**Background**
Job shops that mill small batches change vices and pallets several times a shift and measure each one in again. They need a raised clamping console for the milling table with two manual zero-point stations. Each station takes a fixture by the pull stud on its underside. Small fixtures use one station, long ones both.

**Goals**
- A fixture returns to its place within 0.02 mm.
- At least 12 kN of pull-in per station, from at most 100 N on the operators' 8 mm hexagon key, 200 mm long. Clamping takes under 10 s.
- A hard pull of 125 N on that key does no lasting damage.
- Each station holds 20 kN of lift and 10 kN sideways, with no air, oil or current.
- 50,000 clampings per station at rated pull.
- Coolant drains from the stations.
- The operator can probe the centre, clock the angle, and fit M10 or M12 work stops between the stations.

**Constraints**
- Pull stud: 40 mm across, ending 28 mm below the fixture's face; neck 28 mm at most. The head's upper shoulder is a 15° cone, 32 mm across at 18 mm below the face.
- Indexing bolts: 16 mm, on a 100 mm circle, in 90° steps, reaching down 6 mm at most.
- Stations 200 ±0.02 mm apart, faces level within 0.05 mm.
- Table clamps: noses 13 mm high, reaching in 18 mm, resting 10 mm above the table, anywhere along the middle 240 mm of either long side.
- Centring studs underneath: 25 mm seat, 5 mm long, M12, 200 mm apart.
- At most 400 x 165 mm; clamping faces 85 to 115 mm above the table. At most 18 kg, so that one person can lift it.
- 300 a year, at a works cost of at most 1,100 euros.
- The maker is a small precision machine shop. It cannot pay for moulds, patterns or press tools, and one fitter does the assembly.

The designer's answer:

**What the stud and the key demand**

The key gives 20 Nm at the permitted 100 N, and 25 Nm at a hard pull. I rate the station at 15 Nm, or 75 N. The stud's shoulder slopes at 15°, so something must move in over it and wedge it down. With friction of 0.12, and a wedge that tilts and rubs in its guide with about 1.5 times the pull, 12 kN of pull-in needs 12 × (tan 21.8° + 0.18) = 7 kN of thrust.

**Layout and drive**

1. **Steel modules on an aluminium console.** The console's volume is about 3.3 dm³. In steel it would weigh 26 kg, over the limit by itself; in aluminium 7075-T6 it weighs about 9.2 kg. Aluminium cannot serve as the wedge's guide, where I estimate 500 to 590 MPa at rated pull. So each station is a separate steel body, 30 mm high, on a 70 mm console. The bodies are 144 mm wide at 200 mm pitch, which leads to a console of 347 x 147 mm.

2. **One slide per station.** Two opposed slides would balance the side thrust, but they double the slides, screws and honed guides. The cost limit decides for one. It pushes the stud against the same wall of the bore every time. Its pull acts 16 to 20 mm off centre, inside the landing ring, which starts at 30 mm radius, so the fixture is pressed flat and not tipped.

3. **A screw, not a cam.** A cam with 4.5 mm of stroke has 2.25 mm of eccentricity. With a 10 mm rim radius, 20 Nm gives 20 / (2.25 + 1.2) = 5.8 kN in mid-stroke, short of the 7 kN. An M16 x 1.5 screw has an effective arm of 1.67 mm, thread and end face together. So 15 Nm gives 9 kN of thrust and 9 / 0.58 = 15.5 kN of pull-in, rated at 15 kN. Its lead angle of 1.8° lies well below the friction angle of over 6°, so it holds without a supply.

**Travel, and telling an empty station from a full one**

4. **Three turns to clamp, one spare.** Open, the slide's nose stands 0.5 mm outside the 40 mm bore, or 0.2 mm if the coupling's 0.3 mm of end play lets it lag. After 4.5 mm it lies 4 mm over the stud's rim. The spare 1.5 mm gives 1.5 × tan 15° = 0.40 mm of take-up, of which tolerances use 0.13 mm at most. A clamped screw stands 1.5 mm proud of the body's flat. One that goes in flush has gripped no stud.

5. **Stops on the screw itself.** A loose plate stands astride the screw's 10 mm waist. It meets a collar at the open end and the thread's shoulder at the other. At either stop, the key's torque therefore stays off the slide's T-slot. The plate sits in a slot sawn into the body's sole, and the console closes it in without fasteners.

**The loaded pieces**

6. **Slide: tool steel S7, 13.97 mm across, in a 14 H7 guide.** The ramp is a hollow cone, so it bears across its width. The nose tapers by 0.11 mm a side, so that under load it lies along the guide's roof and not on the edge of its mouth. The O-ring groove falls where the slide bends most, so its floor is round, R0.9.

7. **Screw: 42CrMo4, hardened and tempered.** Freshly greased, 25 Nm gives up to 17.5 kN. In the 7 mm neck that is 17,500 / 38.5 = 455 MPa. A button on its end pushes the slide and draws it back, so no spring is needed.

8. **Body: nitriding steel 31CrMoV9.** Bore, guide and landing face become hard. The front segment is masked, so that the M16 thread stays tough; its strip of the landing face stays soft too. The front indexing hole lies over the screw; at 6.5 mm deep it leaves 1.5 mm of wall.

9. **Friction holds the modules.** Four M12 screws at 80 Nm give about 33 kN each: 4 × 33 × 0.15 = 20 kN sideways. The dowels have 0.055 mm of play or more, which lets the fitter set the pitch on a master. Boring both pieces to ±0.02 mm across the joint would cost more.

**Table side, coolant and stops**

10. The clamp pockets run 310 mm along both long sides, 15 mm high and 20 mm deep, above a 10 mm ledge. Single notches would tie the console to one spacing of table slots.

11. A round gutter under each bore falls 4° to the rear. An O-ring on the slide keeps the bore's coolant from the greased thread. The indexing holes and the screws' counterbores are blind and would stand full, 6.5 and 15 mm deep. So a 3 mm drain leads from the floor of each out through the body's side, also falling 4°. The front indexing hole's drain runs off at 45° and opens 16 mm to the side of the screw's axis, not above the screw.

12. An 18 H7 bore marks the centre for probing. Ground flats on the module flanges serve for clocking. M10 and M12 threads lie around the centre bore.

**Making, at 300 a year**
- Console: milled from plate, foot first. Both module seats and all their holes share one set-up. 
- Body: turned from bar, milled, its eight drains drilled on a dividing head tilted by 4°, nitrided, blackened; working faces ground. The front indexing hole's drain meets the rim aslant and is spotted with an end mill first.
- Slide: turned, milled, hardened; diameter, nose and ramp ground.
- Screw: turned and threaded, socket broached, hardened, phosphated.
- Stop plate: laser-cut from hardened strip and tumbled.
- Bought: eight M12 x 40 cap screws, four 10 x 30 dowels, two M5 dog-point screws, two O-rings 12 x 1.2.

**Assembly**
1. Press the dowels into the console.
2. Fit the O-ring to the slide, grease it, and hook it on the screw's button.
3. Run both into the body, ramp downward.
4. Fit the M5 guide screw with weak thread lock. Its dog keeps the ramp underneath, and its hole is the grease port.
5. Slip in the stop plate and nip it with the screw.
6. Seat both modules, set the pitch on a two-stud master, and tighten the cap screws crosswise.
7. Bed in each guide: clamp a test stud with 25 Nm, on fresh grease.

**Check against the brief**
- Return within 0.02 mm: to be tested.
- Pull-in: met by calculation, 15.5 kN at 75 N.
- Under 10 s: to be tested. It takes three turns, but the socket is 84 mm above the table, so the 200 mm arm cannot swing full circle. The operator runs the screw in with the short arm and tightens in part turns.
- 125 N pull: missed narrowly. On fresh grease it wedges up to 33 kN, and the guide's mouth may bed in by an estimated 0.005 mm. Operators should keep to 15 Nm. The fitter therefore beds in each guide on a test stud, with 25 Nm on fresh grease, which costs some fitting time. Before release, a test has to show that further such pulls then leave no mark, and no crack in the nitrided case. Until then the miss stays open; if either shows, the slide and its guide must be made wider, in a thicker body.
- 20 kN lift: to be tested; rated 25 kN, where the body's core comes close to yield by estimate.
- 10 kN sideways: met by calculation, 20 kN, or 17 kN under full lift.
- No supply: met.
- 50,000 clampings: to be tested. I estimate 510 to 670 MPa in the slide at rated pull, against about 690 MPa for unlimited life.
- Drainage: met in layout for the stud bores, indexing holes and counterbores, to be tested with chips. Chips can settle in the indexing holes and in the 1 mm gap round the screw heads and block the drains, and the heads' sockets keep a few drops; all must be blown out.
- Probing and clocking: met.
- Work stops: met by two M10 and two M12 threads on the cross line. Of the other six M10 holes, the flanges overlap two by 2 mm and clear four by under 0.1 mm.
- Stud and indexing bolts: met. The stud ends 2 mm above the console, and the slide's nose stops at least 0.5 mm short of its neck. The bolts' 16 H7 holes lie on a 100 mm circle, 6.5 mm deep for 6 mm. The bolts engage at most 4 mm of full-diameter hole.
- Pitch and level: to be measured on each unit. Bodies are ground to 30 ±0.01 mm and paired. Lifting a module off for a new O-ring means setting the pitch again.
- Table clamps and centring studs: met. The pockets are at least 18 mm deep over 275 mm of each side. The seats underneath are 25 H7, 6 mm deep for 5 mm, with M12 threads, 200 mm apart.
- Size: met, 347 x 147 mm, faces at 100 mm. The open screws stay inside the footprint.
- Mass: met, under 16 kg.
- Volume: suits 300 a year, with no moulds, patterns or press tools.
- Cost: not costed. Machining times, heat treatment and bought parts have to be priced against the 1,100 euros before release. One slide per station, two identical modules, the strip-cut plate and standard bought parts serve it.

design.py (build123d, millimetres) builds the pieces and their assembly, and ends with product, the parts list, where each made piece names the folder of its shop programs. Its other words: bodies: what moves as one, the first standing still; joins: how the copies of a body hold; joints: a tree, each at 0 in the pose drawn; stops: copies that meet at the end of a range; couples: gears, screws, belts and cables; order: each copy with the way it comes from, and how far; show: about six seconds of the product at work; stands: false if it is held, hung or bolted down; mounted: what a wall, door or bench holds; carries: the load of its use; yearly: how many are made in a year; spec: the ratings, loads, sizes and flows of such a product; tolerances: datums, sizes and fits that matter, by piece.

FILE: design.py
"""Double console with two manual zero-point clamping modules, drawn as when clamped, without the pull studs."""
from math import radians, tan

from build123d import *


# Console
CONSOLE_L, CONSOLE_W, CONSOLE_H = 347, 147, 70
FOOT_H, CORNER_R = 30, 10
EDGE = 1  # chamfers, and the step from the foot to the upper part
PITCH = 200  # +-0.01: within their dowels' play, the modules are set on a two-stud master and then screwed down
POCKET_L, POCKET_Z, POCKET_H = 310, 10, 15  # takes the table clamps
POCKET_DEPTH = 20
POCKET_R, LIP_R = 30, 10  # pocket and lip chamfer run out at their cutters' radii
CENTRE_D, CENTRE_DEPTH = 18, 20  # centring bore, H7
GRID, GRID_THREAD, GRID_DEPTH = 25, 10, 20  # ISO 261 M10 for stops and fixtures
SIDE_HOLE_Y = 50
BOLT_DEPTH = 28  # of each ISO 261 M12 thread
LOCATOR_D, LOCATOR_DEPTH = 25, 6  # H7 seats with M12, for centring studs underneath
DRAIN_D, DRAIN_DEPTH, DRAIN_FALL = 19.05, 4, 4  # round gutter from each stud bore, 4 degrees down to the rear

# Module body
BODY_D, BODY_H = 135, 30
RIM_W, RIM_H = 2.5, 1.5  # bevel round the top face
FLANGE_D, FLANGE_H = 148, 8
RELIEF_H, RELIEF_R = 2.5, 0.5  # groove at the root of the flange
GAUGE_FLAT = 72  # ground flats for clocking
SCREW_FLAT, FLAT_BEVEL = 66.5, 1.4
LEDGE_X = 14  # from here outward the flange is chamfered along the screw's flat
BORE_D = 40  # ISO 286 H6, centres the pull stud
RECESS_D, RECESS_DEPTH = 60, 0.5
INDEX_CIRCLE, INDEX_D, INDEX_LEAD = 100, 16, 2  # H7, for indexing bolts
INDEX_DEPTH = 6.5
BOLT_SQUARE, BOLT_HOLE, SEAT_D, SEAT_DEPTH = 50, 13.5, 20, 15  # DIN 974 counterbores for M12
WEEP_D, WEEP_DIP, WEEP_REACH = 3, 0.2, 0.8  # drains from the blind holes: so far below their floors and inside their walls
AXIS_Z = 14  # screw and slide, above the sole
GUIDE_D, CORE_DEPTH = 14, 25  # H7 bore of the slide, behind the thread's core hole
DOG_Y = 35  # grease hole in the top face
FLUTE_D, FLUTE_DEPTH, FLUTE_Y = 12.7, 0.2, 33  # grease way in the guide's roof; keeps the O-ring off that hole's edge
SAW_R, SAW_W, SAW_DEPTH = 31.5, 3.175, 21.5  # seat of the stop plate, sawn into the sole
BREAK = 0.5  # chamfer at edges and mouths

# Clamping screw, ISO 261 M16 x 1.5
SCREW_D, SCREW_PITCH, SCREW_CHAMFER = 16, 1.5, 1.5
SCREW_L, SCREW_LEAD = 29.5, 1
KEY, KEY_ANGLE = 8, 15  # socket for an ISO 2936 key
KEY_DEPTH, PILOT_D, PILOT_DEPTH = 8, 8.1, 9.5
BUTTON_D, BUTTON_L, NECK_D = 10.5, 2.2, 7  # pushes the slide and draws it back
COLLAR_D, COLLAR_Z, COLLAR_L, WAIST_D = 14, 5, 2.5, 10  # take the key's full torque at the open stop
ROOT_R = 0.5  # in the corners of neck and waist
TURNS, SPARE_TURNS = 3, 1  # from open to clamped, and on to the stop: a screw that goes in flush has gripped no stud
OPENING, RESERVE = TURNS * SCREW_PITCH, SPARE_TURNS * SCREW_PITCH

# Mating pull stud, a separate article: 40 across, neck 28 at most, its shoulder a cone at the ramp's angle
STUD_SHOULDER = 18  # +-0.02 below the fixture's face, where it is 32 across

# Clamping slide
SLIDE_D, SLIDE_L = GUIDE_D - 0.03, 27
NOSE_CLEAR = 0.5  # behind the bore's wall when open
NOSE_TAPER = 0.11  # +-0.01 a side: the loaded nose lies along the guide's roof, and not on the edge of its mouth
NOSE_LIFT = 0.15  # play and give under the pull-in force; the ramp lies lower by as much
RAMP_ANGLE, RAMP_L, RAMP_ROOT = 15, 8, 3.2
RAMP_R = 20  # at the nose: a hollow cone, a little wider than the stud's, that bears across its width
GROOVE_Z, GROOVE_W, GROOVE_D = 9.6, 1.9, 12  # squeezes the O-ring 17%
GROOVE_R = 0.9  # a round floor, as the slide bends most here
KEYWAY_Z, KEYWAY_W, KEYWAY_FLOOR = 13.8, 3.7, 4.5
TEE_Z, TEE_W, TEE_H, THROAT_W = 22.5, 11, 2.5, 8

# Stop plate: meets the screw's collar when open, and its shoulder if there is no stud
PLATE_T, PLATE_R, NOTCH_W = 3.04, SAW_R - 0.7, WAIST_D + 2 * ROOT_R

# Bought parts
BOLT_D, BOLT_L, HEAD_D, HEAD_H, BOLT_KEY = 12, 40, 18, 12, 10  # ISO 4762, class 12.9
DOWEL_D, DOWEL_L, DOWEL_PROUD, DOWEL_X = 10, 30, 10, 50  # ISO 8734
DOWEL_HOLE = 9.98  # press fit in the console
DOWEL_SEAT, DOWEL_SEAT_DEPTH, DOWEL_SLOT = 10.07, 12, 12  # jig-ground hole and slot, with play to correct 0.05 of pitch
SET_D, SET_L, SET_KEY, DOG_D, DOG_L = 5, 10, 2.5, 3.5, 2.5  # ISO 4028 guide screw
DOG_LIFT = 0.4  # set half a turn off the keyway's floor
RING_BORE, RING_CORD = 12, 1.2

THREADS = {5: (4.2, 0.8), 10: (8.5, 1.5), 12: (10.2, 1.75)}  # tap drill, pitch
DRILL_POINT = 140
TAP_ROOM = 3  # pitches of drilled hole under a blind thread
REAM_ROOM, REAM_STOCK = 2, 0.2  # the drill is so much deeper and smaller than the reamer

MODULES = [-PITCH / 2, PITCH / 2]
BOLTS = [(i * BOLT_SQUARE / 2, j * BOLT_SQUARE / 2) for i, j in ((-1, -1), (1, -1), (1, 1), (-1, 1))]
INDEXES = [(i * INDEX_CIRCLE / 2, j * INDEX_CIRCLE / 2) for i, j in ((1, 0), (0, 1), (-1, 0), (0, -1))]
WEEPS = [*[(x, y, SEAT_D, SEAT_DEPTH, way) for (x, y), way in zip(BOLTS, (225, 315, 45, 135))],
         *[(x, y, INDEX_D, INDEX_DEPTH, way) for (x, y), way in zip(INDEXES, (0, 90, 180, 315))]]  # the last opens beside the screw
MODULE_BOLTS = [(m + x, y) for m in MODULES for x, y in BOLTS]
DOWELS = [(m + x, 0) for m in MODULES for x in (-DOWEL_X, DOWEL_X)]
DOWEL_DEPTH = DOWEL_L - DOWEL_PROUD + 1
LOCATORS = [(m, 0) for m in MODULES]
GRID_HOLES = [(i * GRID, j * GRID) for i in (-1, 0, 1) for j in (-1, 0, 1) if i or j]
SIDE_HOLES = [(0, -SIDE_HOLE_Y), (0, SIDE_HOLE_Y)]
POCKET_Y = CONSOLE_W / 2 - POCKET_DEPTH + POCKET_R  # centres of the pocket's end arcs
POCKET_X = POCKET_L / 2 - (POCKET_DEPTH * (2 * POCKET_R - POCKET_DEPTH)) ** 0.5
LIP_Y = CONSOLE_W / 2 - EDGE + LIP_R
LIP_X = POCKET_L / 2 - (EDGE * (2 * LIP_R - EDGE)) ** 0.5 - BREAK
NOSE_Y = BORE_D / 2 + NOSE_CLEAR - OPENING
RAMP_DROP = STUD_SHOULDER + NOSE_LIFT - (BODY_H - AXIS_Z)  # +-0.02 below the slide's axis, at the nose
SLOPE = radians(RAMP_ANGLE)
WAIST_Z = COLLAR_Z + COLLAR_L
SHOULDER = WAIST_Z + OPENING + PLATE_T + RESERVE
NECKS = [(NECK_D, BUTTON_L, COLLAR_Z), (WAIST_D, WAIST_Z, SHOULDER)]
PLATE_Y = NOSE_Y + TEE_Z + WAIST_Z + OPENING
THREAD_DEPTH = SCREW_FLAT - PLATE_Y
FLUTE_RISE = (GUIDE_D - FLUTE_D) / 2 + FLUTE_DEPTH

UP = (Align.CENTER, Align.CENTER, Align.MIN)
DOWN = (Align.CENTER, Align.CENTER, Align.MAX)


def hole(*steps, lead=BREAK, point=False):
    """The room of a hole below z = 0: (diameter, depth) steps, a chamfered mouth, a flat or pointed end."""
    r = steps[0][0] / 2
    outline, top = [(0, 0)] + [(r + lead, 0)] * bool(lead), lead
    for d, depth in steps:
        outline += [(d / 2, -top), (d / 2, -depth)]
        top = depth
    tip = steps[-1][0] / 2 / tan(radians(DRILL_POINT / 2)) if point else 0
    with BuildPart(mode=Mode.PRIVATE) as room:
        with BuildSketch(Plane.XZ):
            Polygon(*outline, (0, -top - tip), align=None)
        revolve()
    return room.part


def tapped(d, depth, *above):
    """A blind thread, under any wider steps."""
    core, pitch = THREADS[d]
    return hole(*above, (d, depth), (core, depth + TAP_ROOM * pitch), lead=BREAK if above else 0, point=True)


def reamed(d, depth):
    """A blind reamed hole."""
    return hole((d, depth), (round(d) - REAM_STOCK, depth + REAM_ROOM), point=True)


def flute(d, length):
    """The room of a round groove along z, with a ball end at the origin."""
    with BuildPart(mode=Mode.PRIVATE) as room:
        with BuildSketch(Plane.YZ):
            SlotCenterPoint((0, length / 2), (0, 0), d)
            split(bisect_by=Plane.YZ, keep=Keep.BOTTOM)
        revolve()
    return room.part


def make_console():
    top, under = Plane.XY.offset(CONSOLE_H), Plane.XY.rotated((180, 0, 0))
    with BuildPart() as console:
        with BuildSketch():
            RectangleRounded(CONSOLE_L, CONSOLE_W, CORNER_R)
        extrude(amount=FOOT_H)
        chamfer(console.edges().filter_by(Plane.XY), EDGE)
        extrude(console.faces().sort_by(Axis.Z)[-1], amount=CONSOLE_H - FOOT_H)
        chamfer(console.edges().group_by(Axis.Z)[-1], EDGE)
        with BuildSketch(Plane.XY.offset(POCKET_Z)):  # clamp pockets
            with Locations((0, -POCKET_Y), (0, POCKET_Y)):
                SlotCenterToCenter(2 * POCKET_X, 2 * POCKET_R)
        extrude(amount=POCKET_H, mode=Mode.SUBTRACT)
        with BuildSketch(Plane.XY.offset(POCKET_Z)):  # chamfers on their lips
            with Locations((0, -LIP_Y), (0, LIP_Y)):
                SlotCenterToCenter(2 * LIP_X, 2 * LIP_R)
        extrude(amount=-2 * EDGE, taper=45, mode=Mode.SUBTRACT)
        for room, face, places in (
            (tapped(BOLT_D, BOLT_DEPTH), top, MODULE_BOLTS + SIDE_HOLES),
            (tapped(GRID_THREAD, GRID_DEPTH), top, GRID_HOLES),
            (reamed(DOWEL_HOLE, DOWEL_DEPTH), top, DOWELS),
            (hole((CENTRE_D, CENTRE_DEPTH)), top, [(0, 0)]),
            (flute(DRAIN_D, CONSOLE_W).rotate(Axis.X, -90 - DRAIN_FALL), top.offset(DRAIN_D / 2 - DRAIN_DEPTH), LOCATORS),
            (tapped(BOLT_D, BOLT_DEPTH, (LOCATOR_D, LOCATOR_DEPTH)), under, LOCATORS),
        ):
            with Locations(face), Locations(*places):
                add(room, mode=Mode.SUBTRACT)
    return console.part


def make_module_body():
    top, under = Plane.XY.offset(BODY_H), Plane.XY.rotated((180, 0, 0))
    r, flange, bore, floor = BODY_D / 2, FLANGE_D / 2, BORE_D / 2, BODY_H - RECESS_DEPTH
    front = Plane.XZ.offset(SCREW_FLAT)
    with BuildPart() as flats:
        with BuildSketch(), Locations((0, -SCREW_FLAT)):
            Rectangle(2 * GAUGE_FLAT, SCREW_FLAT + GAUGE_FLAT, align=UP[1:])
        extrude(amount=FLANGE_H)
        chamfer(flats.edges().group_by(Axis.Z)[0] + flats.edges().group_by(Axis.Z)[-1].sort_by(Axis.Y)[1:], BREAK)
        extrude(flats.faces().sort_by(Axis.Z)[-1], amount=BODY_H - FLANGE_H)
        chamfer(flats.edges().group_by(Axis.Z)[-1].sort_by(Axis.Y)[0], FLAT_BEVEL)
    with BuildPart() as body:
        with BuildSketch(Plane.XZ):
            Polygon((bore, BREAK), (bore + BREAK, 0), (flange - BREAK, 0), (flange, BREAK), (flange, FLANGE_H - BREAK),
                    (flange - BREAK, FLANGE_H), (r, FLANGE_H), (r, BODY_H - RIM_H), (r - RIM_W, BODY_H), (RECESS_D / 2, BODY_H),
                    (RECESS_D / 2 - RECESS_DEPTH, floor), (bore + BREAK, floor), (bore, floor - BREAK), align=None)
            with Locations((r, FLANGE_H + RELIEF_H / 2)):
                SlotOverall(RELIEF_H, 2 * RELIEF_R, rotation=90, mode=Mode.SUBTRACT)
        revolve()
        add(flats.part, mode=Mode.INTERSECT)
        with BuildSketch(front):  # chamfers on the flange, both sides of the screw
            with Locations(*[(side * (LEDGE_X + r / 2), FLANGE_H + BREAK) for side in (-1, 1)]):
                SlotCenterToCenter(r, 4 * BREAK)
        extrude(amount=-1.5 * BREAK, taper=45, mode=Mode.SUBTRACT)
        for room, face, places in (
            (hole((SEAT_D, SEAT_DEPTH), (BOLT_HOLE, BODY_H)), top, BOLTS),
            (hole((INDEX_D, INDEX_DEPTH), lead=INDEX_LEAD), top, INDEXES),
            (hole((SET_D, BODY_H - AXIS_Z), lead=0), top, [(0, -DOG_Y)]),
            (hole((SCREW_D, THREAD_DEPTH), (SCREW_D - SCREW_PITCH, CORE_DEPTH), (GUIDE_D, SCREW_FLAT)), front, [(0, AXIS_Z)]),
            (flute(FLUTE_D, PLATE_Y - FLUTE_Y), Plane.XZ.offset(FLUTE_Y), [(0, AXIS_Z + FLUTE_RISE)]),
            (reamed(DOWEL_SEAT, DOWEL_SEAT_DEPTH), under, [(-DOWEL_X, 0)]),
        ):
            with Locations(face), Locations(*places):
                add(room, mode=Mode.SUBTRACT)
        with BuildSketch():  # the second dowel only sets the angle
            with Locations((DOWEL_X, 0)):
                SlotOverall(DOWEL_SLOT, DOWEL_SEAT)
        extrude(amount=DOWEL_SEAT_DEPTH, mode=Mode.SUBTRACT)
        chamfer(body.edges(Select.LAST).group_by(Axis.Z)[0], BREAK)
        with BuildSketch(Plane.XZ.offset(PLATE_Y)):  # seat of the stop plate
            with Locations((0, SAW_DEPTH - SAW_R)):
                Circle(SAW_R)
        extrude(amount=SAW_W, mode=Mode.SUBTRACT)
        weep = hole((WEEP_D, BODY_D / 4), lead=0).rotate(Axis.Y, DRAIN_FALL - 90)
        for x, y, d, depth, way in WEEPS:  # drains, falling outward
            start = Location((x, y, BODY_H - depth + WEEP_D / 2 - WEEP_DIP), (0, 0, way)) * Location((d / 2 - WEEP_REACH, 0, 0))
            add(start * weep, mode=Mode.SUBTRACT)
    return body.part


def make_clamping_slide():
    """Nose at z = 0, its ramp toward -y."""
    r, heel = SLIDE_D / 2, RAMP_DROP + RAMP_L * tan(SLOPE)
    with BuildPart() as slide:
        with BuildSketch(Plane.XZ):
            Polygon((0, 0), (r - NOSE_TAPER, 0), (r, GROOVE_Z), (r, SLIDE_L), (0, SLIDE_L), align=None)
        revolve()
        ends = slide.edges().filter_by(GeomType.CIRCLE).sort_by(Axis.Z)
        chamfer([ends[0], ends[-1]], BREAK)
        with BuildSketch(Plane.XZ):  # O-ring groove
            with Locations((GROOVE_D / 2, GROOVE_Z)):
                RectangleRounded(GUIDE_D, GROOVE_W, GROOVE_R, align=Align.MIN)
        revolve(mode=Mode.SUBTRACT)
        with BuildSketch(Plane.YZ) as ramp:  # rides over the stud's shoulder
            Polygon((tan(SLOPE) - RAMP_DROP, -1), (-heel, RAMP_L), (-GUIDE_D, RAMP_L), (-GUIDE_D, -1), align=None)
            fillet(ramp.vertices().sort_by_distance((-heel, RAMP_L, 0))[0], RAMP_ROOT)
        revolve(axis=Axis((0, 0, -RAMP_R), (0, 1, 0)), mode=Mode.SUBTRACT)
        for width, height in ((TEE_W, TEE_H), (THROAT_W, SLIDE_L)):  # T-slot for the screw's button, open to one side
            with BuildSketch(Plane.XY.offset(TEE_Z)):
                SlotCenterPoint((0, GUIDE_D), (0, 0), width)
            extrude(amount=height, mode=Mode.SUBTRACT)
        with BuildSketch(Plane.XZ.offset(-KEYWAY_FLOOR)):  # keyway: the guide screw keeps the ramp underneath
            SlotCenterPoint((0, TEE_Z), (0, KEYWAY_Z), KEYWAY_W)
        extrude(amount=-GUIDE_D, mode=Mode.SUBTRACT)
    return slide.part


def make_stop_plate():
    """Stands on its edge at y = 0, astride the screw's waist."""
    with BuildPart() as plate:
        with BuildSketch():
            with Locations((0, SAW_DEPTH - SAW_R)):
                Circle(PLATE_R)
            Rectangle(2 * PLATE_R, PLATE_R, align=UP[1:], mode=Mode.INTERSECT)
            SlotCenterPoint((0, PLATE_R), (0, AXIS_Z), NOTCH_W, mode=Mode.SUBTRACT)
        extrude(amount=PLATE_T)
    return plate.part


def make_clamping_screw():
    """The button's thrust face at z = 0."""
    with BuildPart() as screw:
        with Locations((0, 0, SHOULDER)):
            Cylinder(SCREW_D / 2, SCREW_L - SHOULDER, align=UP)
        chamfer(screw.edges().sort_by(Axis.Z)[-1], SCREW_CHAMFER)
        chamfer(screw.edges().sort_by(Axis.Z)[0], SCREW_LEAD)
        for d, start in ((COLLAR_D, COLLAR_Z), (BUTTON_D, 0)):
            with Locations((0, 0, start)):
                Cylinder(d / 2, SHOULDER - start, align=UP)
            chamfer(screw.edges().sort_by(Axis.Z)[0], BREAK)
        with BuildSketch(Plane.XZ):
            for d, start, end in NECKS:
                with Locations((d / 2, start)):
                    RectangleRounded(SCREW_D, end - start, ROOT_R, align=Align.MIN)
        revolve(mode=Mode.SUBTRACT)
        pilot = hole((PILOT_D, PILOT_DEPTH), point=True)
        with Locations((0, 0, SCREW_L)):
            add(pilot, mode=Mode.SUBTRACT)
        with BuildSketch(Plane.XY.offset(SCREW_L)):
            RegularPolygon(KEY / 2, 6, major_radius=False)
        extrude(amount=-KEY_DEPTH, mode=Mode.SUBTRACT)
    return screw.part


def make_cap_screw():
    with BuildPart() as screw:
        Cylinder(HEAD_D / 2, HEAD_H, align=UP)
        Cylinder(BOLT_D / 2, BOLT_L, align=DOWN)
        ends = screw.edges().filter_by(GeomType.CIRCLE).sort_by(Axis.Z)
        chamfer([ends[0], ends[-1]], EDGE)
        with BuildSketch(Plane.XY.offset(HEAD_H)):
            RegularPolygon(BOLT_KEY / 2, 6, major_radius=False)
        extrude(amount=-HEAD_H / 2, mode=Mode.SUBTRACT)
    return screw.part


def make_dowel():
    with BuildPart() as pin:
        Cylinder(DOWEL_D / 2, DOWEL_L, align=UP)
        chamfer(pin.edges().filter_by(GeomType.CIRCLE), EDGE)
    return pin.part


def make_guide_screw():
    """The dog's end at z = 0."""
    with BuildPart() as screw:
        with Locations((0, 0, DOG_L)):
            Cylinder(SET_D / 2, SET_L - DOG_L, align=UP)
        chamfer(screw.edges().filter_by(GeomType.CIRCLE), BREAK)
        Cylinder(DOG_D / 2, DOG_L, align=UP)
        with BuildSketch(Plane.XY.offset(SET_L)):
            RegularPolygon(SET_KEY / 2, 6, major_radius=False)
        extrude(amount=-0.6 * SET_D, mode=Mode.SUBTRACT)
    return screw.part


def make_o_ring():
    with BuildPart() as ring:
        Torus((RING_BORE + RING_CORD) / 2, RING_CORD / 2)
    return ring.part


if __name__ == "__main__":
    console, body, slide, screw = make_console(), make_module_body(), make_clamping_slide(), make_clamping_screw()
    plate, guide_screw = make_stop_plate(), make_guide_screw()
    cap_screw, dowel, o_ring = make_cap_screw(), make_dowel(), make_o_ring()
    noses = [Location((x, -NOSE_Y, CONSOLE_H + AXIS_Z), (90, 0, 0)) for x in MODULES]
    assembly = Compound(children=[
        Location((0, 0, 0)) * console,  # Console-1
        *[Location((x, 0, CONSOLE_H)) * body for x in MODULES],  # Module body
        *[nose * slide for nose in noses],  # Clamping slide
        *[nose * Location((0, 0, TEE_Z), KEY_ANGLE) * screw for nose in noses],  # Clamping screw
        *[nose * Location((0, 0, GROOVE_Z + GROOVE_W / 2)) * o_ring for nose in noses],  # O-ring
        *[Location((x, -PLATE_Y, CONSOLE_H), (90, 0, 0)) * plate for x in MODULES],  # Stop plate
        *[Location((x, -DOG_Y, CONSOLE_H + AXIS_Z + KEYWAY_FLOOR + DOG_LIFT)) * guide_screw for x in MODULES],  # Guide screw, thread lock
        *[Location((x, y, CONSOLE_H + DOWEL_PROUD - DOWEL_L)) * dowel for x, y in DOWELS],  # Dowel
        *[Location((x, y, CONSOLE_H + BODY_H - SEAT_DEPTH)) * cap_screw for x, y in MODULE_BOLTS],  # Cap screw
    ])

STATIONS = list(enumerate(MODULES, 1))
TORQUE, THRUST = 25, 12000  # a hand's full N m on the key, and the least N that it gives the slide (17500 if freshly greased)
PULL_IN, HOLDING = 15000, 25000  # rated N a module: pull-in from about 15 N m, greased; the thread locks itself
WEDGED = 33000  # the most that the full torque puts on the ramp, freshly greased

product = {
    "name": "Double console with two manual zero-point clamping modules",
    "yearly": 300,
    "pieces": {
        "Console": {"folder": "console", "material": "aluminium 7075-T6", "finish": "aluminium"},
        # Top, sole, bores and gauge flats are ground bright; one finish for the piece
        "Module body": {"folder": "module_body", "material": "nitriding steel 31CrMoV9", "finish": "blackened steel",
                        "threads": [{"male": False, "d": SCREW_D, "pitch": SCREW_PITCH,
                                     "from": [0, -SCREW_FLAT, AXIS_Z], "to": [0, THREAD_DEPTH - SCREW_FLAT, AXIS_Z]},
                                    {"male": False, "d": SET_D, "pitch": THREADS[SET_D][1],
                                     "from": [0, -DOG_Y, BODY_H], "to": [0, -DOG_Y, AXIS_Z + GUIDE_D / 2]}]},
        "Clamping slide": {"folder": "clamping_slide", "material": "tool steel S7", "finish": "ground steel"},
        "Clamping screw": {"folder": "clamping_screw", "material": "alloy steel 42CrMo4", "finish": "steel",  # grey phosphate
                           "threads": [{"male": True, "d": SCREW_D, "pitch": SCREW_PITCH,
                                        "from": [0, 0, SCREW_L], "to": [0, 0, SHOULDER]}]},
        "Stop plate": {"folder": "stop_plate", "material": "spring steel", "finish": "steel"},
        "O-ring": {"bought": f"ORING {RING_BORE}x{RING_CORD}", "material": "rubber NBR"},
        "Guide screw, thread lock": {"bought": f"set screw with dog point ISO 4028 M{SET_D} x {SET_L}, 45H",
                                     "material": "hardened steel, 45 HRC", "finish": "blackened steel", "grams": 1,
                                     "threads": [{"male": True, "d": SET_D, "pitch": THREADS[SET_D][1],
                                                  "from": [0, 0, SET_L], "to": [0, 0, DOG_L]}]},
        "Dowel": {"bought": f"hardened dowel pin {DOWEL_D} m6 x {DOWEL_L}, steel, ISO 8734",
                  "material": "hardened steel, 60 HRC", "finish": "ground steel", "grams": 18.5},
        "Cap screw": {"bought": f"ISO4762 M{BOLT_D}x{BOLT_L}", "finish": "blackened steel"},
    },
    "bodies": {
        "frame": ["Console-1"],
        **{f"screw {n}": [f"Clamping screw-{n}"] for n, _ in STATIONS},
        **{f"slide {n}": [f"Clamping slide-{n}", f"O-ring-{n}"] for n, _ in STATIONS},
    },
    # The stop plates lie loose in their seats, shut in by the console.
    "joins": [*[[f"Dowel-{n + 1}", "Console-1", "press"] for n in range(len(DOWELS))],
              # Weak thread lock, which seals the hole and lets go to a key for greasing
              *[[f"Guide screw, thread lock-{n}", f"Module body-{n}", "glue"] for n, _ in STATIONS]],
    "joints": [joint for n, x in STATIONS for joint in (
        {"name": f"tighten {n}", "type": "screw", "on": "frame", "moves": f"screw {n}", "pitch": SCREW_PITCH,
         "at": [x, -SCREW_FLAT, CONSOLE_H + AXIS_Z], "axis": [0, 1, 0], "range": [-360 * TURNS, 360 * SPARE_TURNS]},
        {"name": f"clamp {n}", "type": "slide", "on": "frame", "moves": f"slide {n}",
         "at": [x, -DOG_Y, CONSOLE_H + AXIS_Z], "axis": [0, 1, 0], "range": [-OPENING, RESERVE]})],
    # The button pushes and pulls the slide; its 0.3 of end play is left out
    "couples": [{"follows": f"clamp {n}", "drive": f"tighten {n}", "ratio": SCREW_PITCH / 360,
                 "between": [f"Clamping slide-{n}", f"Clamping screw-{n}"]} for n, _ in STATIONS],
    "stops": [{"joint": f"tighten {n}", "at": 360 * turns, "between": [f"Clamping screw-{n}", f"Stop plate-{n}"]}
              for n, _ in STATIONS for turns in (-TURNS, SPARE_TURNS)],
    "order": [
        {"put": ["Console-1"]},
        {"put": [f"Dowel-{n + 1}" for n in range(len(DOWELS))], "from": [0, 0, 1], "travel": DOWEL_L},
        *[step for n, _ in STATIONS for step in (
            {"group": f"drive {n}", "steps": [
                {"put": [f"Clamping slide-{n}"]},
                {"put": [f"O-ring-{n}"], "from": [0, 1, 0], "travel": 15},
                {"put": [f"Clamping screw-{n}"], "from": [0, 0, 1], "travel": 20}]},
            {"group": f"module {n}", "steps": [
                {"put": [f"Module body-{n}"]},
                {"put": [f"@drive {n}"], "from": [0, -1, 0], "travel": 60},  # screwed in
                {"put": [f"Guide screw, thread lock-{n}"], "from": [0, 0, 1], "travel": 15},
                {"put": [f"Stop plate-{n}"], "from": [0, 0, -1], "travel": BODY_H}]},  # nipped by the screw until the module is seated
            {"put": [f"@module {n}"], "from": [0, 0, 1], "travel": BODY_H})],
        {"put": [f"Cap screw-{n + 1}" for n in range(len(MODULE_BOLTS))], "from": [0, 0, 1], "travel": 60},
    ],
    "show": [
        {"move": {"tighten 1": -360 * TURNS, "tighten 2": -360 * TURNS}, "seconds": 2},
        {"move": {"tighten 1": 0}, "seconds": 2},
        {"move": {"tighten 2": 0}, "seconds": 2},
    ],
    "stands": False,
    "mounted": ["Console-1"],
    # The fixture presses on each top face with the pull-in force.
    "carries": [{"on": [f"Module body-{n}"], "newtons": PULL_IN} for n, _ in STATIONS],
    "spec": {
        "size": [CONSOLE_L, CONSOLE_W, CONSOLE_H + BODY_H],
        "grams": 15860,
        "mates": [["Console-1", f"M{BOLT_D}"], ["Console-1", f"M{GRID_THREAD}"], ["Console-1", f"centring seat {LOCATOR_D} H7"],
                  *[[f"Module body-{n}", face] for n, _ in STATIONS
                    for face in (f"stud bore {BORE_D} H6", f"indexing bore {INDEX_D} H7")]],
        "work": [{"drive": f"tighten {n}", "by": "arm", "out": f"clamp {n}", "travel": OPENING + RESERVE,
                  "newtons": THRUST, "rated": 1000 * TORQUE} for n, _ in STATIONS],
        "loads": [load for n, x in STATIONS for load in (
            {"joint": f"tighten {n}", "newton_metres": TORQUE},
            {"on": f"Clamping slide-{n}", "newtons": max(HOLDING, WEDGED), "way": [0, 0, 1],
             "at": [x, -NOSE_Y - OPENING / 2, CONSOLE_H + AXIS_Z - RAMP_DROP]})],
    },
    # The spare turn gives the ramp 0.4 of take-up; these bands and the stud's use 0.13 of it at most.
    "tolerances": {
        "Console": {"general": "ISO 2768-mK",
                    "datums": [[0, 0, 0], *[[x, y, LOCATOR_DEPTH / 2] for x, y in LOCATORS]],
                    "features": [{"at": [MODULES[0], -DOG_Y, CONSOLE_H], "place": 0.025},
                                 {"at": [0, 0, CONSOLE_H - CENTRE_DEPTH / 2], "size": "H7", "position": 0.03},
                                 *[{"at": [x, y, LOCATOR_DEPTH / 2], "size": "H7", "position": 0.04} for x, y in LOCATORS],
                                 *[{"at": [x, y, CONSOLE_H - DOWEL_DEPTH / 2], "size": "H6", "position": 0.04} for x, y in DOWELS]]},
        "Module body": {"general": "ISO 2768-mK",
                        "datums": [[0, DOG_Y, 0], [BORE_D / 2, 0, AXIS_Z], [-GAUGE_FLAT, 0, FLANGE_H / 2]],
                        "features": [{"at": [0, DOG_Y, BODY_H], "place": 0.01},
                                     {"at": [BORE_D / 2, 0, AXIS_Z], "size": "H6", "ra": 0.4},
                                     {"at": [GUIDE_D / 2, SET_D - DOG_Y, AXIS_Z], "size": "H7", "position": 0.04, "ra": 0.8},
                                     *[{"at": [SCREW_D, -y, FLANGE_H], "place": 0.04} for y in (PLATE_Y, PLATE_Y + SAW_W)],
                                     {"at": [-DOWEL_X, 0, DOWEL_SEAT_DEPTH / 2], "size": "H6", "position": 0.01},
                                     *[{"at": [DOWEL_X, side * DOWEL_SEAT / 2, DOWEL_SEAT_DEPTH / 2], "place": 0.005} for side in (-1, 1)],
                                     *[{"at": [x, y, BODY_H - INDEX_DEPTH / 2], "size": "H7", "position": 0.02} for x, y in INDEXES]]},
        "Clamping slide": {"general": "ISO 2768-mK", "datums": [[SLIDE_D / 2, 0, KEYWAY_Z], [0, 0, TEE_Z]],
                           "features": [{"at": [SLIDE_D / 2, 0, KEYWAY_Z], "size": "h6", "ra": 0.4},
                                        {"at": [0, -RAMP_DROP - OPENING / 2 * tan(SLOPE), OPENING / 2], "place": 0.02, "ra": 0.4},
                                        {"at": [GROOVE_D / 2, 0, GROOVE_Z + GROOVE_W / 2], "size": "h9", "ra": 0.8},
                                        {"at": [0, 0, 0], "place": 0.05},
                                        {"at": [0, -(THROAT_W + TEE_W) / 4, TEE_Z + TEE_H], "place": 0.05}]},
        "Clamping screw": {"general": "ISO 2768-mK", "datums": [[0, 0, 0], [WAIST_D / 2, 0, WAIST_Z + OPENING]],
                           "features": [{"at": [d / 2 + 2 * ROOT_R, 0, z], "place": 0.05} for d, *ends in NECKS for z in ends]},
        "Stop plate": {"general": "ISO 2768-mK", "datums": [[0, AXIS_Z / 2, 0]],
                       "features": [{"at": [0, AXIS_Z / 2, PLATE_T], "place": 0.05}]},
    },
}
